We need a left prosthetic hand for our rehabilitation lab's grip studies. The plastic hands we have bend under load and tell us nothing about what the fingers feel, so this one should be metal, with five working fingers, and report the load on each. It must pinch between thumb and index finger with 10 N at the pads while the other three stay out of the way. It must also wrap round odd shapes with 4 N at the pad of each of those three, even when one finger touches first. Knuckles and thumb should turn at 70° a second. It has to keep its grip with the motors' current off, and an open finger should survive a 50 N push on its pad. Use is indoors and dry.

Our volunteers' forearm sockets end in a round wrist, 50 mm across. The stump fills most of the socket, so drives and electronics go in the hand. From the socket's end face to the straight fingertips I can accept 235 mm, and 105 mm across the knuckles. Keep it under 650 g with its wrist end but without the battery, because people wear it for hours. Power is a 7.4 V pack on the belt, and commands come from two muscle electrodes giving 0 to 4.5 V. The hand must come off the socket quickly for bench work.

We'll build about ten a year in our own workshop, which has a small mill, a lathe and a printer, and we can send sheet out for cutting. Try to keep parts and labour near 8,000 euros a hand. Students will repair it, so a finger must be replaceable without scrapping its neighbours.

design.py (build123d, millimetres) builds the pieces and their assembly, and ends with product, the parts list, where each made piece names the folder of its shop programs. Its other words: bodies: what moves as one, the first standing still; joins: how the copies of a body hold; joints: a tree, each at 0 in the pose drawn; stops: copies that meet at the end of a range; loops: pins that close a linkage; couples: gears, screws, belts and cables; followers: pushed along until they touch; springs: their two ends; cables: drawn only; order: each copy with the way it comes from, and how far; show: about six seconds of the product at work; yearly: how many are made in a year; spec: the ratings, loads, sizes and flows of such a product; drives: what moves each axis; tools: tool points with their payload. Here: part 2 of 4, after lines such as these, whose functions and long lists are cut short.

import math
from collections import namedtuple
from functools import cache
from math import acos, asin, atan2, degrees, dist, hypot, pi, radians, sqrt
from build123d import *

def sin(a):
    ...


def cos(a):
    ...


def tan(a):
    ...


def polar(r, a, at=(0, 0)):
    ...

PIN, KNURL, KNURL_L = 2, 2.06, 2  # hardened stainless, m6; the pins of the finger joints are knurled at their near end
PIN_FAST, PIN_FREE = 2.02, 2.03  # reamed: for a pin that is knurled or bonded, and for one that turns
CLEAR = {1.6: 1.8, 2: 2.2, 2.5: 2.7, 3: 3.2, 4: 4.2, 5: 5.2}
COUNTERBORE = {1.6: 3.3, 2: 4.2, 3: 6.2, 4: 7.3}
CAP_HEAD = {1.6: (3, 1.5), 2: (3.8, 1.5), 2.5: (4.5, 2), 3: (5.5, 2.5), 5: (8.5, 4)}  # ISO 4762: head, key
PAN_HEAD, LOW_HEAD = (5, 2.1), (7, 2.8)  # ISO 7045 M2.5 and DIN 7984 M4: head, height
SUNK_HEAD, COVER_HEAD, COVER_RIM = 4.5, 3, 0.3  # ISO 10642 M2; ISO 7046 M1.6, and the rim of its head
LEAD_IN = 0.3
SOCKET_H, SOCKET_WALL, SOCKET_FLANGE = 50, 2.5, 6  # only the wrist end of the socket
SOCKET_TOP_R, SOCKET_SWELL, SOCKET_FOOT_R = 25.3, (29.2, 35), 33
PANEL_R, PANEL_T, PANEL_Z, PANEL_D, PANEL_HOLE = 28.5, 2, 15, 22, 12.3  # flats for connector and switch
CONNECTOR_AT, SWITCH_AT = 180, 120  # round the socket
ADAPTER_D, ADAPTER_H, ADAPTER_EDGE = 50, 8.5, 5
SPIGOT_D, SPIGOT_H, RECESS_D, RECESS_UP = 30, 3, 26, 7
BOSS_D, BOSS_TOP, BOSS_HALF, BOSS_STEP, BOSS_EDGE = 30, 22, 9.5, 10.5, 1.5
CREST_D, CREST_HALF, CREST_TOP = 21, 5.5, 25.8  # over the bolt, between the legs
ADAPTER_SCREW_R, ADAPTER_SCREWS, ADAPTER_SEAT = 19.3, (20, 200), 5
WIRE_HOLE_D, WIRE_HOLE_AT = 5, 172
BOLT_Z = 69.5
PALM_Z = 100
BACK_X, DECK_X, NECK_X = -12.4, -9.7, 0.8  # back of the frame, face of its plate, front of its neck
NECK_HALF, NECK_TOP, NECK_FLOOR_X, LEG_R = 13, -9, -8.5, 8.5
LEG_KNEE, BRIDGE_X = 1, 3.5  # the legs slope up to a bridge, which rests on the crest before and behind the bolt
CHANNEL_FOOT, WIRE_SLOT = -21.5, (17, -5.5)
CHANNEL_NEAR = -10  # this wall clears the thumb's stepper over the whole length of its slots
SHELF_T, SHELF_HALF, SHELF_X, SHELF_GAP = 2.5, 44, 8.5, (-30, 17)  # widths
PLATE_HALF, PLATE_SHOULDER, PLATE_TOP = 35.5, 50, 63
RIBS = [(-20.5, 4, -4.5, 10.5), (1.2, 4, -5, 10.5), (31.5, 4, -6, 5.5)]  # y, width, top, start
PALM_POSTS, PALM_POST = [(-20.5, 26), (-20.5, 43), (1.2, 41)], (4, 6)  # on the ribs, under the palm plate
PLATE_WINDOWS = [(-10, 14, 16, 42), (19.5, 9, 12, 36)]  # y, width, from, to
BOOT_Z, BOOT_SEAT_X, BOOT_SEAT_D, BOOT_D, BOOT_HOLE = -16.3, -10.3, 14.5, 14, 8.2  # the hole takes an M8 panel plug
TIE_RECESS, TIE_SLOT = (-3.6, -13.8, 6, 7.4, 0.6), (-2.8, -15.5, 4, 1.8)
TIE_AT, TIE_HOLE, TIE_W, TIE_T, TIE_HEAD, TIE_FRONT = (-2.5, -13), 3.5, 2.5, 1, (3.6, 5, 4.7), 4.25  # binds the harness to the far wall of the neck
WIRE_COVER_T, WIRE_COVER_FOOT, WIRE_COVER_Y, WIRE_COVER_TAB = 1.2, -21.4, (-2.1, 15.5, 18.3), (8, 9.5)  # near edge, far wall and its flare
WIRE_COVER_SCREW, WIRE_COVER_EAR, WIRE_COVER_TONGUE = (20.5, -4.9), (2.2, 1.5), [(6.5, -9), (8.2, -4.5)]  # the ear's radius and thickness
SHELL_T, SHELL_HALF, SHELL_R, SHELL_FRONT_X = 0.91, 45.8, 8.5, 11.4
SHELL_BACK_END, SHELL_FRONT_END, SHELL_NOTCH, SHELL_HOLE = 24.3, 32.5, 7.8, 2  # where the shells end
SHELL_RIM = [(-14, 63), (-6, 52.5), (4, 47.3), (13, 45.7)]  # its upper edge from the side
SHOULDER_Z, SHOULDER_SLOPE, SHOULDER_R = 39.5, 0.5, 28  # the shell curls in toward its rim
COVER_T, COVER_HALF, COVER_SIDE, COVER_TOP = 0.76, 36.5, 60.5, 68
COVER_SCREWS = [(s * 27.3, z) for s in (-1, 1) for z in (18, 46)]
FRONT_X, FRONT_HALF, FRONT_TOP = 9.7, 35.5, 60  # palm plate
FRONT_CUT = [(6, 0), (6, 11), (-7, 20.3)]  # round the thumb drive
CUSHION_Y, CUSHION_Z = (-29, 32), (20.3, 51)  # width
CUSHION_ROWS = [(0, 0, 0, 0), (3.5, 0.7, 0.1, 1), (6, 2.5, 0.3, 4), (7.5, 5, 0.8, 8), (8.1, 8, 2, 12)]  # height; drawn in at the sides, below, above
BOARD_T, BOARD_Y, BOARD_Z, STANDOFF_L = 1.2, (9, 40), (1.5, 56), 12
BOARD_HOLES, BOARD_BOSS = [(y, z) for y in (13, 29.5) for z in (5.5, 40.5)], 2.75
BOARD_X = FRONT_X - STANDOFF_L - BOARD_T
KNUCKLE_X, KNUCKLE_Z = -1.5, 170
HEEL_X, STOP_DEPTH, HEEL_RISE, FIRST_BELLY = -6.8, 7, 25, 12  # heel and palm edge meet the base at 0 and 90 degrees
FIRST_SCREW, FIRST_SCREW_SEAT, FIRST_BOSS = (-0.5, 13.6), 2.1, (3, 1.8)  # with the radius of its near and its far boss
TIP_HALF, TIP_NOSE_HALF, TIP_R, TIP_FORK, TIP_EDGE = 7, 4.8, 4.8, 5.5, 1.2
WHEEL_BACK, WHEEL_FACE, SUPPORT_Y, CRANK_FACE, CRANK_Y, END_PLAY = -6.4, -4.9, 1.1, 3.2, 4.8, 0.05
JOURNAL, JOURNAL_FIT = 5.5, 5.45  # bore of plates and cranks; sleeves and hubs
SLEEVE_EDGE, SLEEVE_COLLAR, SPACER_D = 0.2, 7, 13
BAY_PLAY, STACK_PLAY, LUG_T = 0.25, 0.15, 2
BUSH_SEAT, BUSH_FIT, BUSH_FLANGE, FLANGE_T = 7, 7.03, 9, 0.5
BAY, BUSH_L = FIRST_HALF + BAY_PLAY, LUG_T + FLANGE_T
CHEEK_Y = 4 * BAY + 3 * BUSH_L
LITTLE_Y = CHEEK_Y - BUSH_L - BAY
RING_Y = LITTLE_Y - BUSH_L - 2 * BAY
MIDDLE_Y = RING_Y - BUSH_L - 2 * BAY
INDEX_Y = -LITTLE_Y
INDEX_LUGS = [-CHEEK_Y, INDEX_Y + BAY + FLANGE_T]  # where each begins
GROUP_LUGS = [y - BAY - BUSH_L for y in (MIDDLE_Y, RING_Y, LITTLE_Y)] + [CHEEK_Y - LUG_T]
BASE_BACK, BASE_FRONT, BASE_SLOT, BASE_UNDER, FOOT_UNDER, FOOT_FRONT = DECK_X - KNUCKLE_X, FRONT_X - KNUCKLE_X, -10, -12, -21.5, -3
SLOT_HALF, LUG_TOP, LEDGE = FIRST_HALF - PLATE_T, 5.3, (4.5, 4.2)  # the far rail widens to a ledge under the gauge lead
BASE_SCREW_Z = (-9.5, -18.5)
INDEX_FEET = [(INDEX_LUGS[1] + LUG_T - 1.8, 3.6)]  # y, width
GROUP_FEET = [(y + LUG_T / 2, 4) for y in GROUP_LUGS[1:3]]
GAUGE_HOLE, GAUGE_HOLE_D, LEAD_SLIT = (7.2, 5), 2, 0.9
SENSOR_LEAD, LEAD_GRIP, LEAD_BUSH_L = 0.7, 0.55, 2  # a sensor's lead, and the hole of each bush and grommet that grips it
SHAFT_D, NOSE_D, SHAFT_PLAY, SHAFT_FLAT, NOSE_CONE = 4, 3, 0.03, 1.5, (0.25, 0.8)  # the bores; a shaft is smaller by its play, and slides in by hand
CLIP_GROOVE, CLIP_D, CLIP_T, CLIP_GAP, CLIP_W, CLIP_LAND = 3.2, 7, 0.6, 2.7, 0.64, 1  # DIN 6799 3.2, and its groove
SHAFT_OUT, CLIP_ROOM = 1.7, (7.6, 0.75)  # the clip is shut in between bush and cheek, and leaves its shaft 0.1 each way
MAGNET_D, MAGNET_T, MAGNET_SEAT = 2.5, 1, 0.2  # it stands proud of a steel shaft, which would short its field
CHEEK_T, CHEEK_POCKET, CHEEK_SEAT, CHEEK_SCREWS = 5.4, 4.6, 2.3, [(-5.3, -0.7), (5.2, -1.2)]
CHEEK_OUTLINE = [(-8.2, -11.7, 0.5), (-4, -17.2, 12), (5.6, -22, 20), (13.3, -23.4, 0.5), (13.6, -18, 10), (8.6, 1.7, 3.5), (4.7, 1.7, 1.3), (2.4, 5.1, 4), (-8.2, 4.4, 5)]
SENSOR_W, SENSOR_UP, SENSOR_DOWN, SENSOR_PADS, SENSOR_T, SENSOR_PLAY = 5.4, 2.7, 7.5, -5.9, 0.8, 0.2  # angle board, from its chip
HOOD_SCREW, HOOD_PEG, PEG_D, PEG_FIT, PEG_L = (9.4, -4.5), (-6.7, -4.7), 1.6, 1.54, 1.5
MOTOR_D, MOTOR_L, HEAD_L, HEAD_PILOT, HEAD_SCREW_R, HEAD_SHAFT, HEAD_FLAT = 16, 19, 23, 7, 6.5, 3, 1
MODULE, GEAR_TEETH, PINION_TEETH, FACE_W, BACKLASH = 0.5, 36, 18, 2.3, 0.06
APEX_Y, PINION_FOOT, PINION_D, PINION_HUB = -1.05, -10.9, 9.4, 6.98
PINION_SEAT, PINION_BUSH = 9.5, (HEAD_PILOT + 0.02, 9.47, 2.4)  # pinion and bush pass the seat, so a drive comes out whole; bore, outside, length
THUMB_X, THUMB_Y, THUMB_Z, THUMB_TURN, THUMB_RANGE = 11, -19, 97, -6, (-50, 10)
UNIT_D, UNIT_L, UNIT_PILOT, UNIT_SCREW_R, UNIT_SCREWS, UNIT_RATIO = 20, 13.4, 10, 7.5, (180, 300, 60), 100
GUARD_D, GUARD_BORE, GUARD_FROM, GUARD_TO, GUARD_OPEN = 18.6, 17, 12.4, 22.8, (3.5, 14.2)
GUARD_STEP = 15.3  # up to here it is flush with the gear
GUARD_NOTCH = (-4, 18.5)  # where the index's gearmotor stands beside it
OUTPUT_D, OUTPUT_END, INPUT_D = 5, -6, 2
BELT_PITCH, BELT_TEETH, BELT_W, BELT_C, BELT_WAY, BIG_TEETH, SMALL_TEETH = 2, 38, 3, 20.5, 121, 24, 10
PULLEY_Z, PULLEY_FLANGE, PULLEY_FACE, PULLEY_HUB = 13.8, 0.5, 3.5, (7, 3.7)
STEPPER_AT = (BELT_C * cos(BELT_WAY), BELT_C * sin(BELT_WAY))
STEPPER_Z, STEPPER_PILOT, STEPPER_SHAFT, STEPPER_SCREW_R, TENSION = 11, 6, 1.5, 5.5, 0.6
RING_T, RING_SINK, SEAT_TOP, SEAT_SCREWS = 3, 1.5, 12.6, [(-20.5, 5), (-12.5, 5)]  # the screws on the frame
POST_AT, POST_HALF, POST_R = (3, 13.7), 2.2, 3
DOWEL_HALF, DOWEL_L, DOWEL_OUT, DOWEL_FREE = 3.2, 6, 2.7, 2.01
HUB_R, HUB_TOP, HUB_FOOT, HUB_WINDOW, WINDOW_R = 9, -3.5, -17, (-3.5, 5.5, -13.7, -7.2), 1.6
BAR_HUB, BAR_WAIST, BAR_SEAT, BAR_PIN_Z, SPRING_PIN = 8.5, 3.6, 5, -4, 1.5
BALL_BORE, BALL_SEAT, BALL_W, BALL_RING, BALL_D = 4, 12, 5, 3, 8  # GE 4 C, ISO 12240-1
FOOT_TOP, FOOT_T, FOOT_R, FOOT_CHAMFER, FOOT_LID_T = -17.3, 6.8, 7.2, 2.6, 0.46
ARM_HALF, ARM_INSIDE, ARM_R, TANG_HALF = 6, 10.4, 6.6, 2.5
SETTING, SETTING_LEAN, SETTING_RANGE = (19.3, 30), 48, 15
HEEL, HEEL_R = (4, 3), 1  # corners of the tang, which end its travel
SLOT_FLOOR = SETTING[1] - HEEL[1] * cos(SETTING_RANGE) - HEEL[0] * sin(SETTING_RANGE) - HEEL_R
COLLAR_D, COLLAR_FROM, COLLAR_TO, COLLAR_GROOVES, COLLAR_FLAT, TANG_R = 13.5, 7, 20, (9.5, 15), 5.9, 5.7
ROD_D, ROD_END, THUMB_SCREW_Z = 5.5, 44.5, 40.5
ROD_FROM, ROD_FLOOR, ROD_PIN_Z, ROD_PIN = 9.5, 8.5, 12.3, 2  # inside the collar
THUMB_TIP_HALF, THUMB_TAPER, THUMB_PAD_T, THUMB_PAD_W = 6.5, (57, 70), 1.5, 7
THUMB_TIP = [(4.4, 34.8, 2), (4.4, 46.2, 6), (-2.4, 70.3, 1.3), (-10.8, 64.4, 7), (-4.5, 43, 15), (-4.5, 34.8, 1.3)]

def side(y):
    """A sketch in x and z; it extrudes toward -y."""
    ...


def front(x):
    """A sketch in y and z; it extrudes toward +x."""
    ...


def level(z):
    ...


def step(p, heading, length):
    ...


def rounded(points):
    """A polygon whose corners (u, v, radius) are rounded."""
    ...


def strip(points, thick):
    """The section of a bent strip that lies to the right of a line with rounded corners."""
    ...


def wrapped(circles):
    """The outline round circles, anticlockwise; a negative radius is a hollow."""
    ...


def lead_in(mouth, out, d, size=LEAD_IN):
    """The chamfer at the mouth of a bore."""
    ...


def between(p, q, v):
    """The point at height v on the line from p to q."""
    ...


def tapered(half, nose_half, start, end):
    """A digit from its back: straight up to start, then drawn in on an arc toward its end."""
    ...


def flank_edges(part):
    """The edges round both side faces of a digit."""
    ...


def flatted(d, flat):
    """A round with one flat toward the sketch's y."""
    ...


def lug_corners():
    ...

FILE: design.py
def base(bays, lugs, feet):
    """Lugs for the shaft, and between them a rail under each finger plate. The gearmotor hangs under the first bay."""
    start, end = lugs[0], lugs[-1] + LUG_T
    motor = bays[0] + APEX_Y
    with BuildPart() as part:
        with BuildSketch(side(end)):
            add(rounded(lug_corners()))
            Circle(BUSH_SEAT / 2, mode=Mode.SUBTRACT)
        extrude(amount=end - start)
        with BuildSketch(level(-STOP_DEPTH)):
            for lug, following in zip(lugs, lugs[1:]):
                with Locations((0, following)):
                    Rectangle(40, following - lug - LUG_T, align=(Align.CENTER, Align.MAX))
        extrude(amount=20, mode=Mode.SUBTRACT)
        with BuildSketch(level(BASE_SLOT)):
            with Locations(*[(0, y) for y in bays]):
                add(rounded([(-20, -SLOT_HALF), (20, -SLOT_HALF), (20, SLOT_HALF), (LEDGE[0], SLOT_HALF, 1.6), (*LEDGE, 0.6), (-20, LEDGE[1])]))
        extrude(amount=20, mode=Mode.SUBTRACT)
        with BuildSketch(level(BASE_UNDER)):
            for y, width in feet:
                with Locations((BASE_BACK, y)):
                    Rectangle(FOOT_FRONT - BASE_BACK, width, align=(Align.MIN, Align.CENTER))
        extrude(amount=FOOT_UNDER - BASE_UNDER)
        with BuildSketch(level(BASE_UNDER)):
            with Locations((0, motor)):
                Circle(PINION_SEAT / 2)
            for (x, y), d in ((HOOD_PEG, PEG_D), (HOOD_SCREW, CLEAR[1.6])):
                with Locations((x, bays[0] + y)):
                    Circle(d / 2)
            with Locations(*[(GAUGE_HOLE[0], y + GAUGE_HOLE[1]) for y in bays]):  # a lead is laid in from the front, with its plug on
                Circle(GAUGE_HOLE_D / 2)
                Rectangle(BASE_FRONT, LEAD_SLIT, align=(Align.MIN, Align.CENTER))
        extrude(amount=BASE_SLOT - BASE_UNDER, mode=Mode.SUBTRACT)
        with Locations(*[(s * HEAD_SCREW_R, motor, BASE_SLOT) for s in (-1, 1)]):
            CounterSinkHole(CLEAR[1.6] / 2, COVER_HEAD / 2, depth=BASE_SLOT - BASE_UNDER, counter_sink_angle=90)
        for z, depth in zip(BASE_SCREW_Z, (BASE_THREAD, FOOT_FRONT - BASE_BACK)):  # the lower thread goes through the foot
            with BuildSketch(front(BASE_BACK)):
                with Locations(*[(y, z) for y, _ in feet]):
                    Circle(2 / 2)
            extrude(amount=depth, mode=Mode.SUBTRACT)
        with BuildSketch(side(start if start == -CHEEK_Y else end)):
            with Locations(*CHEEK_SCREWS):
                Circle(1.6 / 2)
        extrude(amount=LUG_T, both=True, mode=Mode.SUBTRACT)
    return part.part


BASE_THREAD = 5


def make_index_base():
    return base([INDEX_Y], INDEX_LUGS, INDEX_FEET)


def make_three_finger_base():
    return base([MIDDLE_Y, RING_Y, LITTLE_Y], GROUP_LUGS, GROUP_FEET)


CHEEK_MARKS = [((0, 0), 4, 0.2), ((-2.3, -14.2), 2, 0.2), ((5.3, -11.6), 2, 0.2)]  # place, diameter, depth
CHEEK_GROOVES, CHEEK_GROOVE = [((-5.7, -7), 7.5), ((4.9, -6.9), 6)], (1, 0.2)  # place and length; width and depth
CHEEK_HOLLOW = [(0, -4.5), (0, -17.4, 2.5), (11.8, -21.6, 2.5), (11.8, -16), (8.5, -4.5, 2.5)]  # for lightness


def make_near_cheek():
    """Covers the bush, shuts in the shaft's clip and carries the angle board; its inner face is y = 0."""
    with BuildPart() as cheek:
        with BuildSketch(side(0)):
            add(rounded(CHEEK_OUTLINE))
        extrude(amount=CHEEK_T)
        with BuildSketch(side(0)):
            with Locations((0, SENSOR_UP + SENSOR_PLAY)):
                RectangleRounded(SENSOR_W + 2 * SENSOR_PLAY, 40, 1.2, align=(Align.CENTER, Align.MAX))
        extrude(amount=CHEEK_POCKET, mode=Mode.SUBTRACT)
        with BuildSketch(side(0)):
            add(rounded(CHEEK_HOLLOW))
        extrude(amount=CHEEK_T - 1.2, mode=Mode.SUBTRACT)
        with BuildSketch(side(0)):
            Circle(CLIP_ROOM[0] / 2)
        extrude(amount=CLIP_ROOM[1], mode=Mode.SUBTRACT)
        with BuildSketch(side(0)):
            with Locations(*CHEEK_SCREWS):
                Circle(CLEAR[1.6] / 2)
        extrude(amount=CHEEK_T, mode=Mode.SUBTRACT)
        for at, d, depth in CHEEK_MARKS + [(p, COUNTERBORE[1.6], CHEEK_SEAT) for p in CHEEK_SCREWS]:
            with BuildSketch(side(-CHEEK_T)):
                with Locations(at):
                    Circle(d / 2)
            extrude(amount=-depth, mode=Mode.SUBTRACT)
        with BuildSketch(side(-CHEEK_T)):
            for at, length in CHEEK_GROOVES:
                with Locations(at):
                    SlotOverall(length, CHEEK_GROOVE[0], rotation=90)
        extrude(amount=-CHEEK_GROOVE[1], mode=Mode.SUBTRACT)
    return cheek.part


def make_far_cheek():
    return mirror(make_near_cheek(), Plane.XZ)


def make_angle_board():
    """Its Hall chip sits over the origin."""
    with BuildPart() as board:
        with BuildSketch():
            with Locations((0, SENSOR_UP)):
                RectangleRounded(SENSOR_W, SENSOR_UP + SENSOR_DOWN, 1, align=(Align.CENTER, Align.MAX))
        extrude(amount=SENSOR_T)
    return board.part


# ---------------------------------------------------------------- palm

BOLT_AT = BOLT_Z - PALM_Z
BRIDGE_Z = SOCKET_H + CREST_TOP - PALM_Z
FRAME_SCREWS = [(y, KNUCKLE_Z - PALM_Z + z) for y, _ in INDEX_FEET + GROUP_FEET for z in BASE_SCREW_Z] + SEAT_SCREWS
RIB_END = KNUCKLE_Z - PALM_Z + FOOT_UNDER


def make_palm_frame():
    """A ribbed plate that narrows to a hollow neck, whose legs straddle the wrist."""
    foot = BOLT_AT - LEG_R
    with BuildPart() as frame:
        with BuildSketch(side(0)):  # neck and legs from the side
            add(rounded([(BACK_X, 0), (BACK_X, -11, 30), (-7.6, foot, LEG_R), (LEG_R, foot, LEG_R), (LEG_R, BOLT_AT + LEG_KNEE, 3), (BRIDGE_X, CHANNEL_FOOT), (NECK_X, CHANNEL_FOOT), (NECK_X, 0)]))
        extrude(amount=SHELF_HALF, both=True)
        with BuildSketch(front(0)):  # and from the palm
            flare = [(NECK_HALF, foot - 1), (NECK_HALF, NECK_TOP, 4), (SHELF_HALF, -SHELF_T), (SHELF_HALF, 0)]
            add(rounded(flare + [(-p[0], *p[1:]) for p in flare[::-1]]))
            with Locations((0, BRIDGE_Z)):
                RectangleRounded(2 * BOSS_HALF + 0.1, 30, 0.01, align=(Align.CENTER, Align.MAX), mode=Mode.SUBTRACT)
        extrude(amount=20, both=True, mode=Mode.INTERSECT)
        with BuildSketch(front(NECK_X)):  # shelf that closes the palm below
            for a, b in ((-SHELF_HALF, SHELF_GAP[0]), (SHELF_GAP[1], SHELF_HALF)):
                with Locations((a, 0)):
                    Rectangle(b - a, SHELF_T, align=(Align.MIN, Align.MAX))
        extrude(amount=SHELF_X - NECK_X)
        with BuildSketch(level(0)):  # its corners follow the shells
            with Locations((BACK_X, 0)):
                RectangleRounded(SHELL_FRONT_X - BACK_X - 1, 2 * SHELF_HALF, SHELL_R - 0.5, align=(Align.MIN, Align.CENTER))
        extrude(amount=foot - 1, mode=Mode.INTERSECT)
        with BuildSketch(front(BACK_X)):  # plate
            half = [(PLATE_HALF + 2.5, 0), (PLATE_HALF, 0, 2.4), (PLATE_HALF, PLATE_SHOULDER, 4), (SHELL_BACK_END - 0.3, PLATE_TOP - 6, 2.5), (SHELL_BACK_END - 0.3, PLATE_TOP, 1)]
            add(rounded(half + [(-p[0], *p[1:]) for p in half[::-1]]))
        extrude(amount=DECK_X - BACK_X)
        with BuildSketch(front(BACK_X)):  # rebates for the shells
            for s in (-1, 1):
                with Locations((s * (SHELL_BACK_END - 0.3 + 10), 0)):
                    Rectangle(20, 70, align=(Align.CENTER, Align.MIN))
        extrude(amount=SHELL_T, mode=Mode.SUBTRACT)
        for y, width, top, start in RIBS:  # the first two carry the feet of the bases
            with BuildSketch(front(DECK_X)):
                with Locations((y, start)):
                    Rectangle(width, RIB_END - start, align=(Align.CENTER, Align.MIN))
            extrude(amount=top - DECK_X)
        with BuildSketch(front(DECK_X)):
            with Locations(*PALM_POSTS):
                Rectangle(*PALM_POST)
        extrude(amount=FRONT_X - DECK_X)
        with BuildSketch(front(DECK_X)):
            with Locations(*BOARD_HOLES):
                Circle(BOARD_BOSS)
            y, z = BOARD_HOLES[2]  # this one grows out of the shelf
            flare = [(BOARD_BOSS + 2.5, 0), (BOARD_BOSS, 0, 2.4), (BOARD_BOSS, z)]
            add(rounded([(y + s * u, *rest) for s in (1, -1) for u, *rest in flare[::s]]))
        extrude(amount=BOARD_X - DECK_X)
        with BuildSketch(front(NECK_FLOOR_X)):  # way for the wires
            add(rounded([(CHANNEL_NEAR, 0.5), (CHANNEL_NEAR, CHANNEL_FOOT, 2.5), (BOSS_HALF, CHANNEL_FOOT, 2.5), (BOSS_HALF, WIRE_SLOT[1], 1), (WIRE_SLOT[0], WIRE_SLOT[1], 2.5), (WIRE_SLOT[0], 0.5)]))
        extrude(amount=20, mode=Mode.SUBTRACT)
        with BuildSketch(front(BACK_X)):
            for y, width, start, end in PLATE_WINDOWS:
                with Locations((y, (start + end) / 2)):
                    RectangleRounded(width, end - start, 4)
            with Locations((0, BOOT_Z)):
                Circle(BOOT_HOLE / 2)
            with Locations(*COVER_SCREWS):
                Circle(1.6 / 2)
            with Locations(*BOARD_HOLES):
                Circle(2.5 / 2)
        extrude(amount=BOARD_X - BACK_X, mode=Mode.SUBTRACT)
        with BuildSketch(front(BOOT_SEAT_X)):
            with Locations((0, BOOT_Z)):
                Circle(BOOT_SEAT_D / 2)
        extrude(amount=-3, mode=Mode.SUBTRACT)
        with Locations(*[Plane(origin=(BACK_X, y, z), z_dir=(-1, 0, 0)) for y, z in FRAME_SCREWS]):
            CounterSinkHole(CLEAR[2] / 2, SUNK_HEAD / 2 + 0.05, depth=DECK_X - BACK_X, counter_sink_angle=90)
        with BuildSketch(side(0)):
            with Locations((0, BOLT_AT)):
                Circle(CLEAR[5] / 2)
        extrude(amount=NECK_HALF, both=True, mode=Mode.SUBTRACT)
        with BuildSketch(side(TIE_RECESS[4] - NECK_HALF)):  # recess and slot for a cable tie
            with Locations(TIE_RECESS[:2]):
                RectangleRounded(*TIE_RECESS[2:4], 1.2)
        extrude(amount=5, mode=Mode.SUBTRACT)
        with BuildSketch(side(-NECK_HALF)):
            with Locations(TIE_SLOT[:2]):
                SlotOverall(*TIE_SLOT[2:])
        extrude(amount=BOSS_HALF - NECK_HALF, mode=Mode.SUBTRACT)
        with BuildSketch(side(BOSS_HALF)):  # for the tie round the harness
            with Locations(TIE_AT):
                Circle(TIE_HOLE / 2)
        extrude(amount=-5, mode=Mode.SUBTRACT)
        with BuildSketch(front(NECK_X)):
            with Locations(WIRE_COVER_SCREW):
                Circle(1.6 / 2)
        extrude(amount=-BASE_THREAD, mode=Mode.SUBTRACT)
    return frame.part


def make_wire_cover():
    """Closes the neck over the wrist plug and the leads. Its ear is screwed to the neck, its tab lies under a palm screw, and its tongue behind the thumb's post."""
    (near, far, flare), (tab, top), face = WIRE_COVER_Y, WIRE_COVER_TAB, FRONT_X + COVER_T
    wall = [(near, WIRE_COVER_FOOT), (far, WIRE_COVER_FOOT, 3), (far, NECK_TOP, 6), (flare, -SHELF_T - 0.6)]
    with BuildPart() as cover:
        with BuildSketch(front(NECK_X)):
            add(strip(wall[::-1], WIRE_COVER_T))
        extrude(amount=face - NECK_X)
        with BuildSketch(front(NECK_X)):
            (y, z), (r, thick) = WIRE_COVER_SCREW, WIRE_COVER_EAR
            add(rounded([(between(*wall[2:], z - r)[0] - 0.5, z - r), (y + r, z - r, r - 0.1), (y + r, z + r, r - 0.1), (flare - 0.5, z + r)]))
        extrude(amount=thick)
        with BuildSketch(front(face)):
            add(rounded([*wall, (flare, top, 3), (tab, top, 3), (tab, -0.3, 2), (near, -0.3, 1)]))
        extrude(amount=WIRE_COVER_T)
        with BuildSketch(level(WIRE_COVER_FOOT)):
            tip, knee = WIRE_COVER_TONGUE
            add(rounded([(NECK_X, near), (NECK_X, tip[1], 1), (*tip, 1), knee, (knee[0], near)]))
        extrude(amount=WIRE_COVER_T)
        with BuildSketch(front(NECK_X)):
            for p, d in ((WIRE_COVER_SCREW, 1.6), (BOARD_HOLES[0], 2.5)):
                with Locations(p):
                    Circle(CLEAR[d] / 2 + 0.1)
        extrude(amount=face + WIRE_COVER_T - NECK_X, mode=Mode.SUBTRACT)
    return cover.part


def shell_body(inset):
    """What the near shell wraps: upright walls with round corners, and a shoulder that slopes with the rim."""
    x0, x1, y, r = BACK_X + inset, SHELL_FRONT_X - inset, inset - SHELL_HALF, SHOULDER_R - inset
    knee = SHOULDER_Z - SHOULDER_SLOPE * x0
    top = (y + r * (1 - cos(40)), knee + r * sin(40))
    with BuildPart() as body:
        with BuildSketch(front(x0)):
            add(rounded([(0, -5), (0, top[1]), top, (y, knee + r * tan(20), r), (y, -5)]))
        extrude(amount=(x1 - x0) * hypot(1, SHOULDER_SLOPE), dir=Vector(1, 0, -SHOULDER_SLOPE).normalized())
        upright = [e for e in body.edges() if e.center().Y < -30 and abs(e.start_point().X - e.end_point().X) < 1e-6 and e.bounding_box().size.Z > 1]
        fillet(upright, SHELL_R - inset)
    return body.part


def rim_corners():
    return [(*p, 14) for p in SHELL_RIM]


def shell_half():
    with BuildPart() as shell:
        add(shell_body(0))
        add(shell_body(SHELL_T), mode=Mode.SUBTRACT)
        with BuildSketch(side(-SHELL_BACK_END)):  # trimmed from the side
            add(rounded([(SHELL_RIM[0][0], 0), SHELL_RIM[0], *rim_corners()[1:-1], SHELL_RIM[-1], (SHELL_RIM[-1][0], 0)]))
        extrude(amount=30, mode=Mode.INTERSECT)
        with BuildSketch(side(-SHELL_FRONT_END)):
            Rectangle(20, 140, align=(Align.MIN, Align.CENTER))
        extrude(amount=-10, mode=Mode.SUBTRACT)
        with BuildSketch(front(BACK_X)):
            with Locations(*COVER_SCREWS):
                Circle(SHELL_HOLE / 2)
        extrude(amount=SHELL_T, mode=Mode.SUBTRACT)
    return shell.part


def make_near_shell():
    with BuildPart() as shell:
        add(shell_half())
        with BuildSketch(side(0)):  # notch beside the thumb drive
            add(rounded([(SHELL_NOTCH, -1), (20, -1), (20, CUSHION_Z[0]), (SHELL_NOTCH, CUSHION_Z[0], 1)]))
        extrude(amount=SHELL_HALF, mode=Mode.SUBTRACT)
    return shell.part


def make_far_shell():
    return mirror(shell_half(), Plane.XZ)


def make_back_cover():
    with BuildPart() as cover:
        with BuildSketch(front(0)):
            add(rounded([(-COVER_HALF, 0, 2), (COVER_HALF, 0, 2), (COVER_HALF, COVER_SIDE, 5), (0, COVER_TOP + 2, 70), (-COVER_HALF, COVER_SIDE, 5)]))
        extrude(amount=COVER_T)
        with Locations(*[Plane(origin=(0, y, z), z_dir=(-1, 0, 0)) for y, z in COVER_SCREWS]):
            CounterSinkHole(CLEAR[1.6] / 2, COVER_HEAD / 2, counter_sink_angle=90)
    return cover.part


def make_palm_plate():
    with BuildPart() as plate:
        with BuildSketch(front(0)):
            a, b, c = FRONT_CUT
            add(rounded([(*a, 1), (FRONT_HALF, 0, 1), (FRONT_HALF, FRONT_TOP, 4), (-FRONT_HALF, FRONT_TOP, 4), (-FRONT_HALF, c[1], 1), (*c, 6), (*b, 4)]))
            with Locations(*BOARD_HOLES):
                Circle(CLEAR[2.5] / 2 + 0.1, mode=Mode.SUBTRACT)
        extrude(amount=COVER_T)
    return plate.part


def cushion_body():
    with BuildPart() as body:
        for x, sides, below, above in CUSHION_ROWS:
            y0, y1, z0, z1 = CUSHION_Y[0] + sides, CUSHION_Y[1] - sides, CUSHION_Z[0] + below, CUSHION_Z[1] - above
            with BuildSketch(front(x)):
                add(rounded([(y0, z0, 2), (y1, z0, 2), (y1, z1, 4), (y0, z1, 4)]))
        loft()
    return body.part


def make_palm_cushion():
    """Its flat back is x = 0. A driver reaches the two palm screws through it."""
    with BuildPart() as cushion:
        add(cushion_body())
        with BuildSketch(front(0)):
            holes, d = [p for p in BOARD_HOLES if p[1] > CUSHION_Z[0]], PAN_HEAD[0] + 0.6
            with Locations(*holes):
                Circle(d / 2)
            with Locations(max(holes)):  # the outer one is open to the edge
                Rectangle(d, d, align=(Align.MIN, Align.CENTER))
        extrude(amount=CUSHION_ROWS[-1][0], mode=Mode.SUBTRACT)
    return cushion.part


def make_control_board():
    """x is the hand's y, and y its z."""
    with BuildPart() as board:
        with BuildSketch():
            with Locations((BOARD_Y[0], BOARD_Z[0])):
                RectangleRounded(BOARD_Y[1] - BOARD_Y[0], BOARD_Z[1] - BOARD_Z[0], 1.5, align=Align.MIN)
            with Locations(*BOARD_HOLES):
                Circle(CLEAR[2.5] / 2, mode=Mode.SUBTRACT)
        extrude(amount=BOARD_T)
    return board.part


# ---------------------------------------------------------------- wrist

def on_circle(r, *angles):
    return [step((0, 0), a, r) for a in angles]


def make_wrist_adapter():
    with BuildPart() as adapter:
        with BuildSketch(Plane.XZ):
            r, spigot, boss = ADAPTER_D / 2, SPIGOT_D / 2 - 0.1, BOSS_D / 2
            add(rounded([(0, RECESS_UP), (RECESS_D / 2, RECESS_UP, 0.4), (RECESS_D / 2, -SPIGOT_H), (spigot - LEAD_IN, -SPIGOT_H), (spigot, LEAD_IN - SPIGOT_H), (spigot, 0), (r, 0),
                         (r, ADAPTER_H, ADAPTER_EDGE), (boss, ADAPTER_H, 0.4), (boss, BOSS_TOP, BOSS_EDGE), (CREST_D / 2, BOSS_TOP), (CREST_D / 2, CREST_TOP), (0, CREST_TOP)]))
        revolve(axis=Axis.Z)
        with BuildSketch(level(BOSS_TOP)):
            with GridLocations(2 * CREST_HALF + 10, 0, 2, 1):
                Rectangle(10, BOSS_D)
        extrude(amount=CREST_TOP, mode=Mode.SUBTRACT)
        with BuildSketch(level(BOSS_STEP)):  # flats for the legs of the frame
            with GridLocations(0, 2 * BOSS_HALF + 10, 1, 2):
                Rectangle(BOSS_D, 10)
        extrude(amount=BOSS_TOP, mode=Mode.SUBTRACT)
        with BuildSketch(side(0)):
            with Locations((0, BOLT_Z - SOCKET_H)):
                Circle(CLEAR[5] / 2)
        extrude(amount=BOSS_HALF, both=True, mode=Mode.SUBTRACT)
        with BuildSketch():
            with Locations(*on_circle(ADAPTER_SCREW_R, *ADAPTER_SCREWS)):
                Circle(CLEAR[3] / 2)
            with Locations(*on_circle(ADAPTER_SCREW_R, WIRE_HOLE_AT)):
                Circle(WIRE_HOLE_D / 2)
        extrude(amount=ADAPTER_H, mode=Mode.SUBTRACT)
        with BuildSketch(level(ADAPTER_SEAT)):
            with Locations(*on_circle(ADAPTER_SCREW_R, *ADAPTER_SCREWS)):
                Circle(COUNTERBORE[3] / 2)
        extrude(amount=ADAPTER_H - ADAPTER_SEAT, mode=Mode.SUBTRACT)
    return adapter.part


def panel(turn):
    """The outer face of a flat on the socket, with z pointing out."""
    return Plane(origin=(*step((0, 0), turn, PANEL_R), PANEL_Z), x_dir=(0, 0, 1), z_dir=(cos(turn), sin(turn), 0))


def make_forearm_socket():
    under = SOCKET_H - SOCKET_FLANGE
    with BuildPart() as socket:
        with BuildSketch(Plane.XZ):
            with BuildLine():
                outside = ThreePointArc((SOCKET_TOP_R, SOCKET_H), SOCKET_SWELL, (SOCKET_FOOT_R, 0))
                inside = ThreePointArc((SOCKET_FOOT_R - SOCKET_WALL, 0), (SOCKET_SWELL[0] - SOCKET_WALL, SOCKET_SWELL[1]), (SOCKET_TOP_R - 0.9, under))
                Line(outside @ 1, inside @ 0)
                Polyline(inside @ 1, (SPIGOT_D / 2 + 0.1, under), (SPIGOT_D / 2 + 0.1, SOCKET_H), outside @ 0)
            make_face()
        revolve(axis=Axis.Z)
        for turn in (CONNECTOR_AT, SWITCH_AT):
            with BuildSketch(panel(turn).offset(-PANEL_T)):
                Circle(PANEL_D / 2 + 1.5)
            extrude(amount=PANEL_T + 0.6)
            with BuildSketch(panel(turn)):
                Circle(PANEL_D / 2)
            extrude(amount=6, mode=Mode.SUBTRACT)
            with BuildSketch(panel(turn)):
                Circle(PANEL_HOLE / 2)
            extrude(amount=-PANEL_T, mode=Mode.SUBTRACT)
        with BuildSketch(level(under)):
            with Locations(*on_circle(ADAPTER_SCREW_R, *ADAPTER_SCREWS)):
                Circle(4 / 2)  # M3 heat-set inserts
            with Locations(*on_circle(ADAPTER_SCREW_R + 0.3, WIRE_HOLE_AT)):
                Circle(WIRE_HOLE_D / 2)
        extrude(amount=SOCKET_FLANGE, mode=Mode.SUBTRACT)
    return socket.part


# ---------------------------------------------------------------- thumb

SEAT_UNDER, SEAT_BACK = PALM_Z - THUMB_Z, DECK_X - THUMB_X
STEPPER_SCREWS = [step(STEPPER_AT, BELT_WAY + s * 90, STEPPER_SCREW_R) for s in (-1, 1)]
SEAT_HOLES = [(y - THUMB_Y, z + SEAT_UNDER) for y, z in SEAT_SCREWS]
POST_THREAD = 7.5
DOWELS = [(POST_AT[0] + s * DOWEL_HALF, POST_AT[1]) for s in (-1, 1)]


def post_circles(r=POST_R):
    return [(POST_AT[0] + s * POST_HALF, POST_AT[1], r) for s in (-1, 1)]


def make_thumb_seat():
    """Carries the strain wave gear on its ring, the stepper under its bridge, and the foot on its post."""
    with BuildPart() as seat:
        with BuildSketch(level(-RING_T)):
            add(wrapped([(0, 0, UNIT_D / 2), *post_circles()[::-1]]))
        extrude(amount=RING_T)
        with BuildSketch(level(FOOT_TOP)):
            add(wrapped(post_circles()))
        extrude(amount=SEAT_TOP - FOOT_TOP)
        with BuildSketch(level(SEAT_UNDER)) as bridge:
            (x, y), r, face = STEPPER_AT, MOTOR_D / 2 + 2, SEAT_BACK + 7.5
            add(wrapped([(x, y, r), post_circles()[1]]))
            add(rounded([(SEAT_BACK, -5), (face, -5, 1), (face, y - r, 2), (x, y - r), (x, y), (SEAT_BACK, y)]))
            Circle(UNIT_D / 2 + 0.3, mode=Mode.SUBTRACT)
        extrude(amount=SEAT_TOP - SEAT_UNDER)
        with BuildSketch():
            add(bridge.sketch_local)
            add(wrapped([(0, 0, UNIT_D / 2), *post_circles()[::-1]]), mode=Mode.INTERSECT)
        extrude(amount=SEAT_UNDER)
        with BuildSketch(level(STEPPER_Z)):
            with Locations(STEPPER_AT):
                SlotCenterToCenter(TENSION, MOTOR_D + 0.3, rotation=BELT_WAY)
        extrude(amount=FOOT_TOP - STEPPER_Z, mode=Mode.SUBTRACT)
        with BuildSketch(level(STEPPER_Z)):  # slots, to tighten the belt
            with Locations(STEPPER_AT):
                SlotCenterToCenter(TENSION, STEPPER_PILOT + 0.1, rotation=BELT_WAY)
            with Locations(*STEPPER_SCREWS):
                SlotCenterToCenter(TENSION, CLEAR[1.6], rotation=BELT_WAY)
        extrude(amount=SEAT_TOP - STEPPER_Z, mode=Mode.SUBTRACT)
        with BuildSketch(level(-RING_T)):
            Circle(UNIT_PILOT / 2 + 0.015)
            with Locations(*on_circle(UNIT_SCREW_R, *UNIT_SCREWS)):
                Circle(CLEAR[1.6] / 2)
        extrude(amount=RING_T, mode=Mode.SUBTRACT)
        lead_in((0, 0, 0), (0, 0, 1), UNIT_PILOT + 0.03)
        with BuildSketch(level(-RING_T)):
            with Locations(*on_circle(UNIT_SCREW_R, *UNIT_SCREWS)):
                Circle(COUNTERBORE[1.6] / 2)
        extrude(amount=RING_SINK, mode=Mode.SUBTRACT)
        with BuildSketch(level(FOOT_TOP)):
            with Locations(POST_AT):
                Circle(2.5 / 2)
        extrude(amount=POST_THREAD, mode=Mode.SUBTRACT)
        with BuildSketch(level(FOOT_TOP)):
            with Locations(*DOWELS):
                Circle(PIN_FAST / 2)
        extrude(amount=DOWEL_L - DOWEL_OUT + 1, mode=Mode.SUBTRACT)
        with BuildSketch(front(SEAT_BACK)):
            with Locations(*SEAT_HOLES):
                Circle(2 / 2)
        extrude(amount=BASE_THREAD, mode=Mode.SUBTRACT)
    return seat.part


def make_pulley_guard():
    """Bonded on the gear's rear pilot; open toward x, where the belt leaves."""
    with BuildPart() as guard:
        with BuildSketch(level(GUARD_FROM)):
            Circle(UNIT_D / 2)
        extrude(amount=GUARD_STEP - GUARD_FROM)
        with BuildSketch(level(GUARD_STEP)):
            Circle(GUARD_D / 2)
        extrude(amount=GUARD_TO - GUARD_STEP)
        with BuildSketch(level(GUARD_FROM)):
            Circle(GUARD_BORE / 2 + 0.02)
        extrude(amount=GUARD_TO - GUARD_FROM, mode=Mode.SUBTRACT)
        with BuildSketch(level(GUARD_OPEN[1])):
            with Locations((GUARD_OPEN[0], 0)):
                Rectangle(UNIT_D, UNIT_D, align=(Align.MIN, Align.CENTER))
        extrude(amount=GUARD_TO, mode=Mode.SUBTRACT)
        with BuildSketch(level(GUARD_NOTCH[1])):
            with Locations((GUARD_NOTCH[0], 0)):
                Rectangle(UNIT_D, UNIT_D, align=Align.MIN)
        extrude(amount=GUARD_TO, mode=Mode.SUBTRACT)
    return guard.part


BALL_Z = HUB_FOOT - BALL_W / 2
FOOT_UNDERSIDE, RACE_SEAT = FOOT_TOP - FOOT_T, BALL_SEAT + 0.03
FOOT_BORE, FOOT_STEP, FOOT_SINK = 8.5, 11.3, 2.7

FOOT_POCKET, FOOT_POCKET_WAY, FOOT_LEAD_R, FOOT_GROOVE = 1.9, 78, 9.8, FOOT_T - LEAD_BUSH_L  # for the angle board and its lead, which is potted
FOOT_LEAD = step((0, 0), FOOT_POCKET_WAY, FOOT_LEAD_R)


def foot_outline(inset=0):
    return wrapped([(0, 0, FOOT_R - inset), *post_circles(POST_R - inset)[::-1]])


def make_thumb_foot():
    """Seat of the spherical bearing. The angle board lies in a pocket under it, and its lead comes up through a bush between hub and post."""
    with BuildPart() as foot:
        with BuildSketch(level(FOOT_TOP)):
            add(foot_outline())
        extrude(amount=-FOOT_T)
        chamfer(foot.edges().group_by(Axis.Z)[0], FOOT_CHAMFER)
        with BuildSketch(level(FOOT_TOP)):
            with Locations(POST_AT):
                Circle(CLEAR[2.5] / 2)
            with Locations(*DOWELS):
                Circle(DOWEL_FREE / 2)
            with Locations(FOOT_LEAD):
                Circle(GAUGE_HOLE_D / 2)
        extrude(amount=-FOOT_T, mode=Mode.SUBTRACT)
        for z, d in ((BAR_END - 0.3, FOOT_BORE), (BALL_Z - BALL_RING / 2, RACE_SEAT)):
            with BuildSketch(level(z)):
                Circle(d / 2)
            extrude(amount=FOOT_T, mode=Mode.SUBTRACT)
        lead_in((0, 0, FOOT_TOP), (0, 0, 1), RACE_SEAT)
        under = level(FOOT_UNDERSIDE).rotated((0, 0, FOOT_POCKET_WAY))
        with BuildSketch(under):
            with Locations((-SENSOR_UP - SENSOR_PLAY, 0)):
                RectangleRounded(SENSOR_UP + SENSOR_DOWN + 2 * SENSOR_PLAY, SENSOR_W + 2 * SENSOR_PLAY, 1.2, align=(Align.MIN, Align.CENTER))
        extrude(amount=FOOT_POCKET, mode=Mode.SUBTRACT)
        with BuildSketch(under):
            SlotCenterPoint((FOOT_LEAD_R - GAUGE_HOLE_D / 2, 0), (FOOT_LEAD_R, 0), GAUGE_HOLE_D)
        extrude(amount=FOOT_GROOVE, mode=Mode.SUBTRACT)
        with BuildSketch(level(FOOT_UNDERSIDE)):
            with Locations((0, FOOT_STEP)):  # for the screw's head
                Rectangle(24, 12, align=(Align.CENTER, Align.MIN))
        extrude(amount=FOOT_SINK, mode=Mode.SUBTRACT)
    return foot.part


def make_foot_lid():
    """Carries the thumb's angle board, and closes its pocket"""
    with BuildPart() as lid:
        with BuildSketch():
            add(foot_outline(FOOT_CHAMFER))
            with Locations((0, FOOT_STEP)):
                Rectangle(24, 12, align=(Align.CENTER, Align.MIN), mode=Mode.SUBTRACT)
        extrude(amount=FOOT_LID_T)
    return lid.part


BAR_TOP, BAR_END = -1.1, HUB_FOOT - BALL_W
BAR_CROSS_Z = (HUB_FOOT + HUB_WINDOW[2]) / 2


def bar_profile():
    hub, waist, seat, journal, c = BAR_HUB / 2 - 0.02, BAR_WAIST / 2, BAR_SEAT / 2 - 0.015, BALL_BORE / 2 - 0.01, 0.2
    low, high = HUB_WINDOW[2:]
    return [(journal - c, BAR_END), (journal, BAR_END + c), (journal, HUB_FOOT + 0.3), (seat, HUB_FOOT + 0.3), (seat, low), (waist, low + 1, 1), (waist, high - 0.4, 0.4), (hub - LEAD_IN, high - 0.4), (hub, high - 0.1), (hub, BAR_TOP)]


def make_torque_bar():
    """Takes the gear's output to the bracket; its waist carries the gauge, and its journal slides into the ball."""
    with BuildPart() as bar:
        with BuildSketch(Plane.XZ):
            socket, seat = OUTPUT_D / 2 + 0.01, MAGNET_D / 2 + 0.025
            add(rounded([(0, BAR_END + MAGNET_T), (seat, BAR_END + MAGNET_T), (seat, BAR_END), *bar_profile(), (socket, BAR_TOP), (socket, OUTPUT_END - 0.2), (0, OUTPUT_END - 0.2)]))
        revolve(axis=Axis.Z)
        for z, d in ((BAR_PIN_Z, PIN_FAST), (BAR_CROSS_Z, SPRING_PIN)):
            with BuildSketch(front(0)):
                with Locations((0, z)):
                    Circle(d / 2)
            extrude(amount=BAR_HUB, both=True, mode=Mode.SUBTRACT)
    return bar.part


SETTING_SEAT, BRACKET_EYE, RELIEF_R = 2, (14.6, 4.3), 1.3
PUNCH_WAY = (5.3, 2.5, 2.7)  # under the arm, to drive the spring pin out again: from, width, depth
BALL_ROOM_D, BALL_FLOAT = 7, 0.3  # the hub stands clear of the ball, so that only the gear holds the thumb endwise


def make_thumb_bracket():
    top = SETTING[1] + ARM_R
    with BuildPart() as bracket:
        with BuildSketch(side(0)):
            add(rounded([(-HUB_R - 1, HUB_FOOT), (15.3, HUB_FOOT, 13), (19.6, 4, 80), (27.7, top, ARM_R), (12.8, top, 2), (ARM_INSIDE, 26, 10), (ARM_INSIDE, HUB_TOP), (-HUB_R - 1, HUB_TOP)]))
            with Locations((ARM_INSIDE - 0.5, HUB_TOP + 0.5)):  # relief for the seat's ring
                Circle(RELIEF_R, mode=Mode.SUBTRACT)
            with Locations((HUB_WINDOW[0], HUB_WINDOW[2])):
                RectangleRounded(HUB_WINDOW[1] - HUB_WINDOW[0], HUB_WINDOW[3] - HUB_WINDOW[2], WINDOW_R, align=Align.MIN, mode=Mode.SUBTRACT)
            with Locations(BRACKET_EYE):
                Circle(1, mode=Mode.SUBTRACT)
        extrude(amount=HUB_R + 1, both=True)
        with BuildSketch(level(HUB_FOOT)) as plan:
            Circle(HUB_R)
            Rectangle(30, 2 * ARM_HALF, align=(Align.MIN, Align.CENTER))
            fillet(plan.vertices().filter_by_position(Axis.X, 1, HUB_R), 3.3)
        extrude(amount=top - HUB_FOOT, mode=Mode.INTERSECT)
        with BuildSketch(level(SLOT_FLOOR)):
            Rectangle(60, 2 * TANG_HALF + 0.04)
        extrude(amount=20, mode=Mode.SUBTRACT)
        for z, d in ((HUB_FOOT, BAR_SEAT), (HUB_WINDOW[3] - 1, BAR_HUB)):
            with BuildSketch(level(z)):
                Circle(d / 2)
            extrude(amount=5, mode=Mode.SUBTRACT)
        lead_in((0, 0, HUB_TOP), (0, 0, 1), BAR_HUB)
        with BuildSketch(level(HUB_FOOT)):
            Circle(BALL_ROOM_D / 2)
        extrude(amount=BALL_FLOAT, mode=Mode.SUBTRACT)
        for y, d, depth in ((ARM_HALF, 4, ARM_HALF), (0, CLEAR[4], ARM_HALF), (SETTING_SEAT - ARM_HALF, COUNTERBORE[4], SETTING_SEAT)):
            with BuildSketch(side(y)):
                with Locations(SETTING):
                    Circle(d / 2)
            extrude(amount=depth, mode=Mode.SUBTRACT)
        with BuildSketch(front(-HUB_R)):
            with Locations((0, BAR_CROSS_Z)):
                Circle(SPRING_PIN / 2)
        extrude(amount=2 * HUB_R, mode=Mode.SUBTRACT)
        with BuildSketch(level(HUB_FOOT)):
            with Locations((PUNCH_WAY[0] + HUB_R, 0)):
                SlotOverall(2 * HUB_R, PUNCH_WAY[1])
        extrude(amount=PUNCH_WAY[2], mode=Mode.SUBTRACT)
    return bracket.part


GROMMET_Y, GROMMET_SQUEEZE = 5.6, 0.2


def make_lead_grommet():
    """Grips the gauge's lead in the far mouth of the bracket's window; it lies on x = 0."""
    x0, x1, z0, z1 = HUB_WINDOW
    with BuildPart() as grommet:
        with BuildSketch(front(0)):
            RectangleRounded(x1 - x0 + GROMMET_SQUEEZE, z1 - z0 + GROMMET_SQUEEZE, WINDOW_R)
            SlotCenterPoint((0, (z0 - z1) / 2), (0, 0), LEAD_GRIP, mode=Mode.SUBTRACT)  # the lead is pushed in sideways, and bonded
        extrude(amount=THUMB_PAD_T)
    return grommet.part


def heel_corners():
    """In the collar's own axes, which lean with the thumb."""
    return [(*polar(hypot(*HEEL), 180 + s * degrees(atan2(*HEEL)) - SETTING_LEAN), HEEL_R) for s in (1, -1)]


GROOVE_W, GROOVE_DEEP, COLLAR_EDGE = 0.9, 0.3, 0.6


def make_thumb_collar():
    r = COLLAR_D / 2
    with BuildPart() as collar:
        with BuildSketch(Plane.XZ):
            Polygon((0, COLLAR_FROM), (r, COLLAR_FROM), (r, COLLAR_TO - COLLAR_EDGE), (r - COLLAR_EDGE, COLLAR_TO), (0, COLLAR_TO), align=None)
            with Locations(*[(r, z) for z in COLLAR_GROOVES]):
                Rectangle(2 * GROOVE_DEEP, GROOVE_W, mode=Mode.SUBTRACT)
        revolve(axis=Axis.Z)
        with BuildSketch(side(0)):
            add(wrapped([*heel_corners(), (TANG_R - 1, COLLAR_FROM + 1, 1), (1 - TANG_R, COLLAR_FROM + 1, 1), (-1.2, 0, TANG_R - 1.2)]))
            Circle(CLEAR[4] / 2, mode=Mode.SUBTRACT)
        extrude(amount=TANG_HALF, both=True)
        with BuildSketch(front(-COLLAR_FLAT)):  # flat for the pad
            Rectangle(COLLAR_D, 2 * COLLAR_TO)
        extrude(amount=-2, mode=Mode.SUBTRACT)
        with BuildSketch(level(ROD_FLOOR)):
            Circle(ROD_D / 2)
        extrude(amount=COLLAR_TO, mode=Mode.SUBTRACT)
        lead_in((0, 0, COLLAR_TO), (0, 0, 1), ROD_D)
        with BuildSketch(front(0)):
            with Locations((0, ROD_PIN_Z)):
                Circle(ROD_PIN / 2)
        extrude(amount=r, both=True, mode=Mode.SUBTRACT)
    return collar.part


def make_thumb_rod():
    """In the axes of the shank. A spring pin holds it in the collar; the tip's screw draws the tip against it."""
    r = ROD_D / 2 - 0.015
    with BuildPart() as rod:
        with BuildSketch(level(ROD_FROM)):
            Circle(r)
        extrude(amount=ROD_END - ROD_FROM)
        chamfer(rod.edges().filter_by(GeomType.CIRCLE), LEAD_IN)
        with BuildSketch(front(0)):
            with Locations((0, ROD_PIN_Z)):
                Circle(ROD_PIN / 2)
        extrude(amount=ROD_D, both=True, mode=Mode.SUBTRACT)
        with BuildSketch(side(0)):
            with Locations((0, THUMB_SCREW_Z)):
                Circle(2 / 2)
        extrude(amount=ROD_D, both=True, mode=Mode.SUBTRACT)
    return rod.part


def make_thumb_tip():
    """In the axes of the shank."""
    with BuildPart() as tip:
        with BuildSketch(side(0)):
            add(rounded(THUMB_TIP))
        extrude(amount=THUMB_TIP_HALF + 1, both=True)
        with BuildSketch(front(0)):
            add(tapered(THUMB_TIP_HALF, TIP_NOSE_HALF, *THUMB_TAPER))
        extrude(amount=15, both=True, mode=Mode.INTERSECT)
        fillet(flank_edges(tip.part), TIP_EDGE)
        with BuildSketch(level(ROD_END + 0.5)):
            Circle(ROD_D / 2)
        extrude(amount=-12, mode=Mode.SUBTRACT)
        lead_in((0, 0, THUMB_TIP[0][1]), (0, 0, -1), ROD_D)
        for y, d, depth in ((0, CLEAR[2], THUMB_TIP_HALF), (FIRST_SCREW_SEAT - THUMB_TIP_HALF, COUNTERBORE[2], FIRST_SCREW_SEAT)):
            with BuildSketch(side(y)):
                with Locations((0, THUMB_SCREW_Z)):
                    Circle(d / 2)
            extrude(amount=depth, mode=Mode.SUBTRACT)
    return tip.part


# ---------------------------------------------------------------- bought parts

def turned(*profile):
    with BuildPart() as part:
        with BuildSketch(Plane.XZ):
            add(rounded(list(profile)))
        revolve(axis=Axis.Z)
    return part.part


def screw(d, length, head, key, socket):
    """head: its outline from the shank to its crown; key: across flats, or None for a cross recess."""
    c, top = 0.12 * d, head[-1][1]
    with BuildPart() as part:
        add(turned((0, -length), (d / 2 - c, -length), (d / 2, c - length), *head, (0, top)))
        with BuildSketch(level(top)):
            if key:
                RegularPolygon(key / 2, 6, major_radius=False)
            else:
                Rectangle(d, 0.25 * d)
                Rectangle(0.25 * d, d)
        extrude(amount=-socket, mode=Mode.SUBTRACT)
    return part.part


def cap_screw(d, length):
    head, key = CAP_HEAD[d]
    return screw(d, length, [(d / 2, 0), (head / 2, 0), (head / 2, 0.9 * d), (head / 2 - 0.08 * d, d)], key, 0.55 * d)


def pan_screw(length):
    (head, high), r = PAN_HEAD, 2.5 / 2
    return screw(2.5, length, [(r, 0), (head / 2, 0), (head / 2, 0.45 * high), (0.3 * head, high)], None, 0.55 * high)


def cross_sunk_screw(length):
    return screw(1.6, length, [(0.8, 0.8 - COVER_HEAD / 2 - COVER_RIM), (COVER_HEAD / 2, -COVER_RIM), (COVER_HEAD / 2, 0)], None, 0.7)


def sunk_screw(length):
    return screw(2, length, [(1, 1 - SUNK_HEAD / 2), (SUNK_HEAD / 2, 0)], 1.3, 0.85)


def make_setting_screw():
    head, high = LOW_HEAD
    return screw(4, 10, [(2, 0), (head / 2, 0), (head / 2, high - 0.4), (head / 2 - 0.4, high)], 2.5, 2.2)


def set_screw():
    return screw(2, SET_SCREW_L, [(1, 0)], 0.9, 1)


def hexagon(flats, bore, high):
    with BuildPart() as nut:
        with BuildSketch():
            RegularPolygon(flats / 2, 6, major_radius=False)
            Circle(bore / 2, mode=Mode.SUBTRACT)
        extrude(amount=high)
    return nut.part


def make_lock_nut():
    """ISO 7040 M5, with its nylon ring; on the far side of the wrist"""
    with BuildPart() as nut:
        add(hexagon(8, 5, 4.7))
        add(turned((2.5, 4.7), (3.75, 4.7), (3.2, 6.2), (2.5, 6.2)))
    return nut.part


def dowel(length, knurled=True):
    r, c, lead = PIN / 2, 0.1, 0.35
    head = [(KNURL / 2, lead), (KNURL / 2, KNURL_L - c), (r, KNURL_L)] if knurled else [(r, lead)]
    return turned((0, 0), (r - c, 0), *head, (r, length - lead), (r - c, length), (0, length))


def ring(inner, outer, start, end):
    return turned((inner / 2, start), (outer / 2, start), (outer / 2, end), (inner / 2, end))


def disc(d, start, end):
    return turned((0, start), (d / 2, start), (d / 2, end), (0, end))


def make_shaft_clip():
    with BuildPart() as clip:
        add(ring(CLIP_GROOVE, CLIP_D, 0, CLIP_T))
        Box(CLIP_D, CLIP_GAP, CLIP_T, align=(Align.MIN, Align.CENTER, Align.MIN), mode=Mode.SUBTRACT)
    return clip.part


def make_cable_tie():
    """Through the hole in the neck's far wall, and round the leads in front of it; its tail is cut off."""
    with BuildPart() as tie:
        with BuildSketch():
            for grow, mode in ((TIE_T, Mode.ADD), (0, Mode.SUBTRACT)):
                back, nose, near, far = TIE_AT[0] + TIE_T - grow, TIE_FRONT + grow, BOSS_HALF - grow, NECK_HALF + grow
                add(rounded([(back, near, 0.3 + grow), (nose, near, 1.4 + grow), (nose, far, 1.4 + grow), (back, far, 0.3 + grow)]), mode=mode)
        extrude(amount=TIE_W / 2, both=True)
        with Locations((TIE_FRONT, (BOSS_HALF + NECK_HALF) / 2)):
            Box(*TIE_HEAD, align=(Align.MIN, Align.CENTER, Align.CENTER))
    return tie.part


def spring_pin(d, length):
    """ISO 8752, as it sits in its hole."""
    with BuildPart() as pin:
        add(ring(0.6 * d, d, 0, length))
        Box(0.12 * d, d, length, align=(Align.CENTER, Align.MIN, Align.MIN), mode=Mode.SUBTRACT)
    return pin.part


def make_standoff():
    with BuildPart() as standoff:
        add(hexagon(5, 2.5, STANDOFF_L))
        add(disc(2.5, -6, STANDOFF_L - 6))
    return standoff.part


def bevel_teeth(teeth, mate):
    """The toothed rim of a bevel gear whose apex is the origin, below it; a tooth stands on x."""
    cone = degrees(atan2(teeth, mate))
    length = MODULE * hypot(teeth, mate) / 2
    pitch_r = MODULE * teeth / 2 / cos(cone)  # on the back cone
    base_r, toe = pitch_r * cos(20), 1 - FACE_W / length

    def involute(r):
        return tan(a := degrees(acos(min(base_r / r, 1)))) - radians(a)

    heel = Plane(origin=(length * sin(cone), 0, -length * cos(cone)), x_dir=(cos(cone), 0, sin(cone)), z_dir=(sin(cone), 0, -cos(cone)))
    flank = []
    for h in (-1.4, -0.6, 0, 0.5, 1):
        r = pitch_r + h * MODULE
        a = (pi * MODULE / 2 - BACKLASH) / (2 * pitch_r) + involute(pitch_r) - involute(r)
        flank.append((r * math.cos(a) - pitch_r, r * math.sin(a)))
    ends = []
    for f in (1, toe):
        left, right = ([heel.from_local_coords((u, s * v)) * f for u, v in flank] for s in (1, -1))
        ends.append(Wire([Edge.make_spline(left), Edge.make_line(left[-1], right[-1]), Edge.make_spline(right[::-1]), Edge.make_line(right[0], left[0])]))
    tooth = Solid.make_loft(ends, ruled=True)
    root = heel.from_local_coords((-1.2 * MODULE, 0))
    return [tooth.rotate(Axis.Z, 360 * k / teeth) for k in range(teeth)], (root.X, root.Z), (root.X * toe, root.Z * toe)


def make_bevel_gear():
    """Its hub is the journal of the near plate; z is the finger's y, and y its z."""
    teeth, heel, toe = bevel_teeth(GEAR_TEETH, PINION_TEETH)
    back, face, hub = WHEEL_BACK - APEX_Y, WHEEL_FACE - APEX_Y, -BAY - APEX_Y
    with BuildPart() as gear:
        add(turned((0, hub), (JOURNAL_FIT / 2, hub), (JOURNAL_FIT / 2, back), (heel[0], back), (heel[0] + 0.02, heel[1]), (toe[0] - 0.05, face), (0, face)))
        add(teeth)
        with BuildSketch():
            add(flatted(SHAFT_D, SHAFT_FLAT + 0.02))
        extrude(amount=hub, mode=Mode.SUBTRACT)
        for z, out in ((face, 1), (hub, -1)):
            lead_in((0, 0, z), (0, 0, out), 2 * SHAFT_FLAT, SHAFT_D / 2 - SHAFT_FLAT + SLEEVE_EDGE)
    return gear.part


def make_bevel_pinion():
    """Its hub is ground, and its crown turned off."""
    teeth, heel, toe = bevel_teeth(PINION_TEETH, GEAR_TEETH)
    hub = PINION_HUB / 2
    with BuildPart() as pinion:
        add(turned((0, PINION_FOOT), (hub, PINION_FOOT), (hub, heel[1] - 0.25), (heel[0] + 0.02, heel[1] - 0.02), (toe[0] + 0.02, toe[1] - 0.02), (0, toe[1] - 0.02)))
        add(teeth)
        add(disc(PINION_D, PINION_FOOT - 1, 0), mode=Mode.INTERSECT)
        with BuildSketch():
            add(flatted(HEAD_SHAFT + 0.04, HEAD_FLAT + 0.02))
        extrude(amount=PINION_FOOT, mode=Mode.SUBTRACT)
    return pinion.part


FACE_THREAD = 3.5


def can(length, pilot, shaft, holes, seams):
    """A 16 mm motor or gear head under its front face, with the block for its leads toward x."""
    r = MOTOR_D / 2
    with BuildPart() as case:
        add(turned((0, -length), (r, -length, 0.5), (r, 0, 0.3), (pilot / 2, 0), (pilot / 2, 1), (shaft / 2 + 0.05, 1), (shaft / 2 + 0.05, -4), (0, -4)))
        for z in seams:
            add(ring(MOTOR_D - 0.5, MOTOR_D + 1, z - 0.2, z + 0.2), mode=Mode.SUBTRACT)
        with BuildSketch():
            with GridLocations(2 * holes, 0, 2, 1):
                Circle(1.6 / 2)
        extrude(amount=-FACE_THREAD, mode=Mode.SUBTRACT)
        with BuildSketch(level(1 - length)):
            with Locations((r - 0.5, 0)):
                Rectangle(3, 5)
        extrude(amount=3)
    return case.part


def make_gearmotor_case():
    return can(HEAD_L + MOTOR_L, HEAD_PILOT, HEAD_SHAFT, HEAD_SCREW_R, (-4, -HEAD_L))


def flatted_shaft(d, flat, start, flat_from, end):
    with BuildPart() as shaft:
        add(disc(d, start, end))
        with BuildSketch(level(flat_from)):
            with Locations((0, flat + d / 2)):
                Rectangle(2 * d, d)
        extrude(amount=end - flat_from, mode=Mode.SUBTRACT)
    return shaft.part


def make_gearmotor_shaft():
    return flatted_shaft(HEAD_SHAFT, HEAD_FLAT, -4, PINION_FOOT - BASE_UNDER, PINION_FOOT - BASE_UNDER + 3.7)


def make_stepper_case():
    return can(MOTOR_L, STEPPER_PILOT, STEPPER_SHAFT, STEPPER_SCREW_R, (-MOTOR_L / 2,))


PULLEY_L = PULLEY_FACE + 2 * PULLEY_FLANGE
STEPPER_FLAT, INPUT_FLAT, SET_SCREW_L = 0.5, 0.7, 2.5


def make_stepper_rotor():
    return flatted_shaft(STEPPER_SHAFT, STEPPER_FLAT, -4, PULLEY_Z - STEPPER_Z, PULLEY_Z - STEPPER_Z + PULLEY_L)


def make_wave_housing():
    r = UNIT_D / 2
    with BuildPart() as housing:
        add(turned((3.05, -1), (UNIT_PILOT / 2, -1), (UNIT_PILOT / 2, 0), (r, 0, 0.3), (r, GUARD_FROM, 0.4), (GUARD_BORE / 2, GUARD_FROM), (GUARD_BORE / 2, UNIT_L, 0.2), (1.05, UNIT_L), (1.05, 11.4), (6.45, 11.4), (6.45, 8), (7, 8), (7, 4), (3.05, 4)))
        with BuildSketch():
            with Locations(*on_circle(UNIT_SCREW_R, *UNIT_SCREWS)):
                Circle(1.6 / 2)
        extrude(amount=FACE_THREAD, mode=Mode.SUBTRACT)
    return housing.part


def make_wave_flexspline():
    with BuildPart() as cup:
        add(turned((0, OUTPUT_END), (OUTPUT_D / 2, OUTPUT_END, 0.3), (OUTPUT_D / 2, BAR_TOP), (3, BAR_TOP), (3, 4.1), (6.4, 4.1), (6.4, 11.2), (6.1, 11.2), (6.1, 5), (0, 5)))
        with BuildSketch(front(0)):
            with Locations((0, BAR_PIN_Z)):
                Circle(PIN / 2)
        extrude(amount=OUTPUT_D, both=True, mode=Mode.SUBTRACT)
    return cup.part


def make_wave_generator():
    with BuildPart() as generator:
        add(flatted_shaft(INPUT_D, INPUT_FLAT, 8.2, PULLEY_Z + PULLEY_L, PULLEY_Z + PULLEY_L + PULLEY_HUB[1]))
        add(disc(12.1, 8.2, 11.3))
    return generator.part


def pitch_radius(teeth):
    return teeth * BELT_PITCH / (2 * pi)


BELT_LAND, BELT_BACK, BELT_TOOTH = 0.25, 0.38, [(0.2, 0.65), (0.45, 0.42), (0.58, 0)]
BELT_LEAN = degrees(asin((pitch_radius(BIG_TEETH) - pitch_radius(SMALL_TEETH)) / BELT_C))
BELT_RUN = BELT_C * cos(BELT_LEAN)
BELT_LOOP = 2 * BELT_RUN + radians(180 + 2 * BELT_LEAN) * pitch_radius(BIG_TEETH) + radians(180 - 2 * BELT_LEAN) * pitch_radius(SMALL_TEETH)
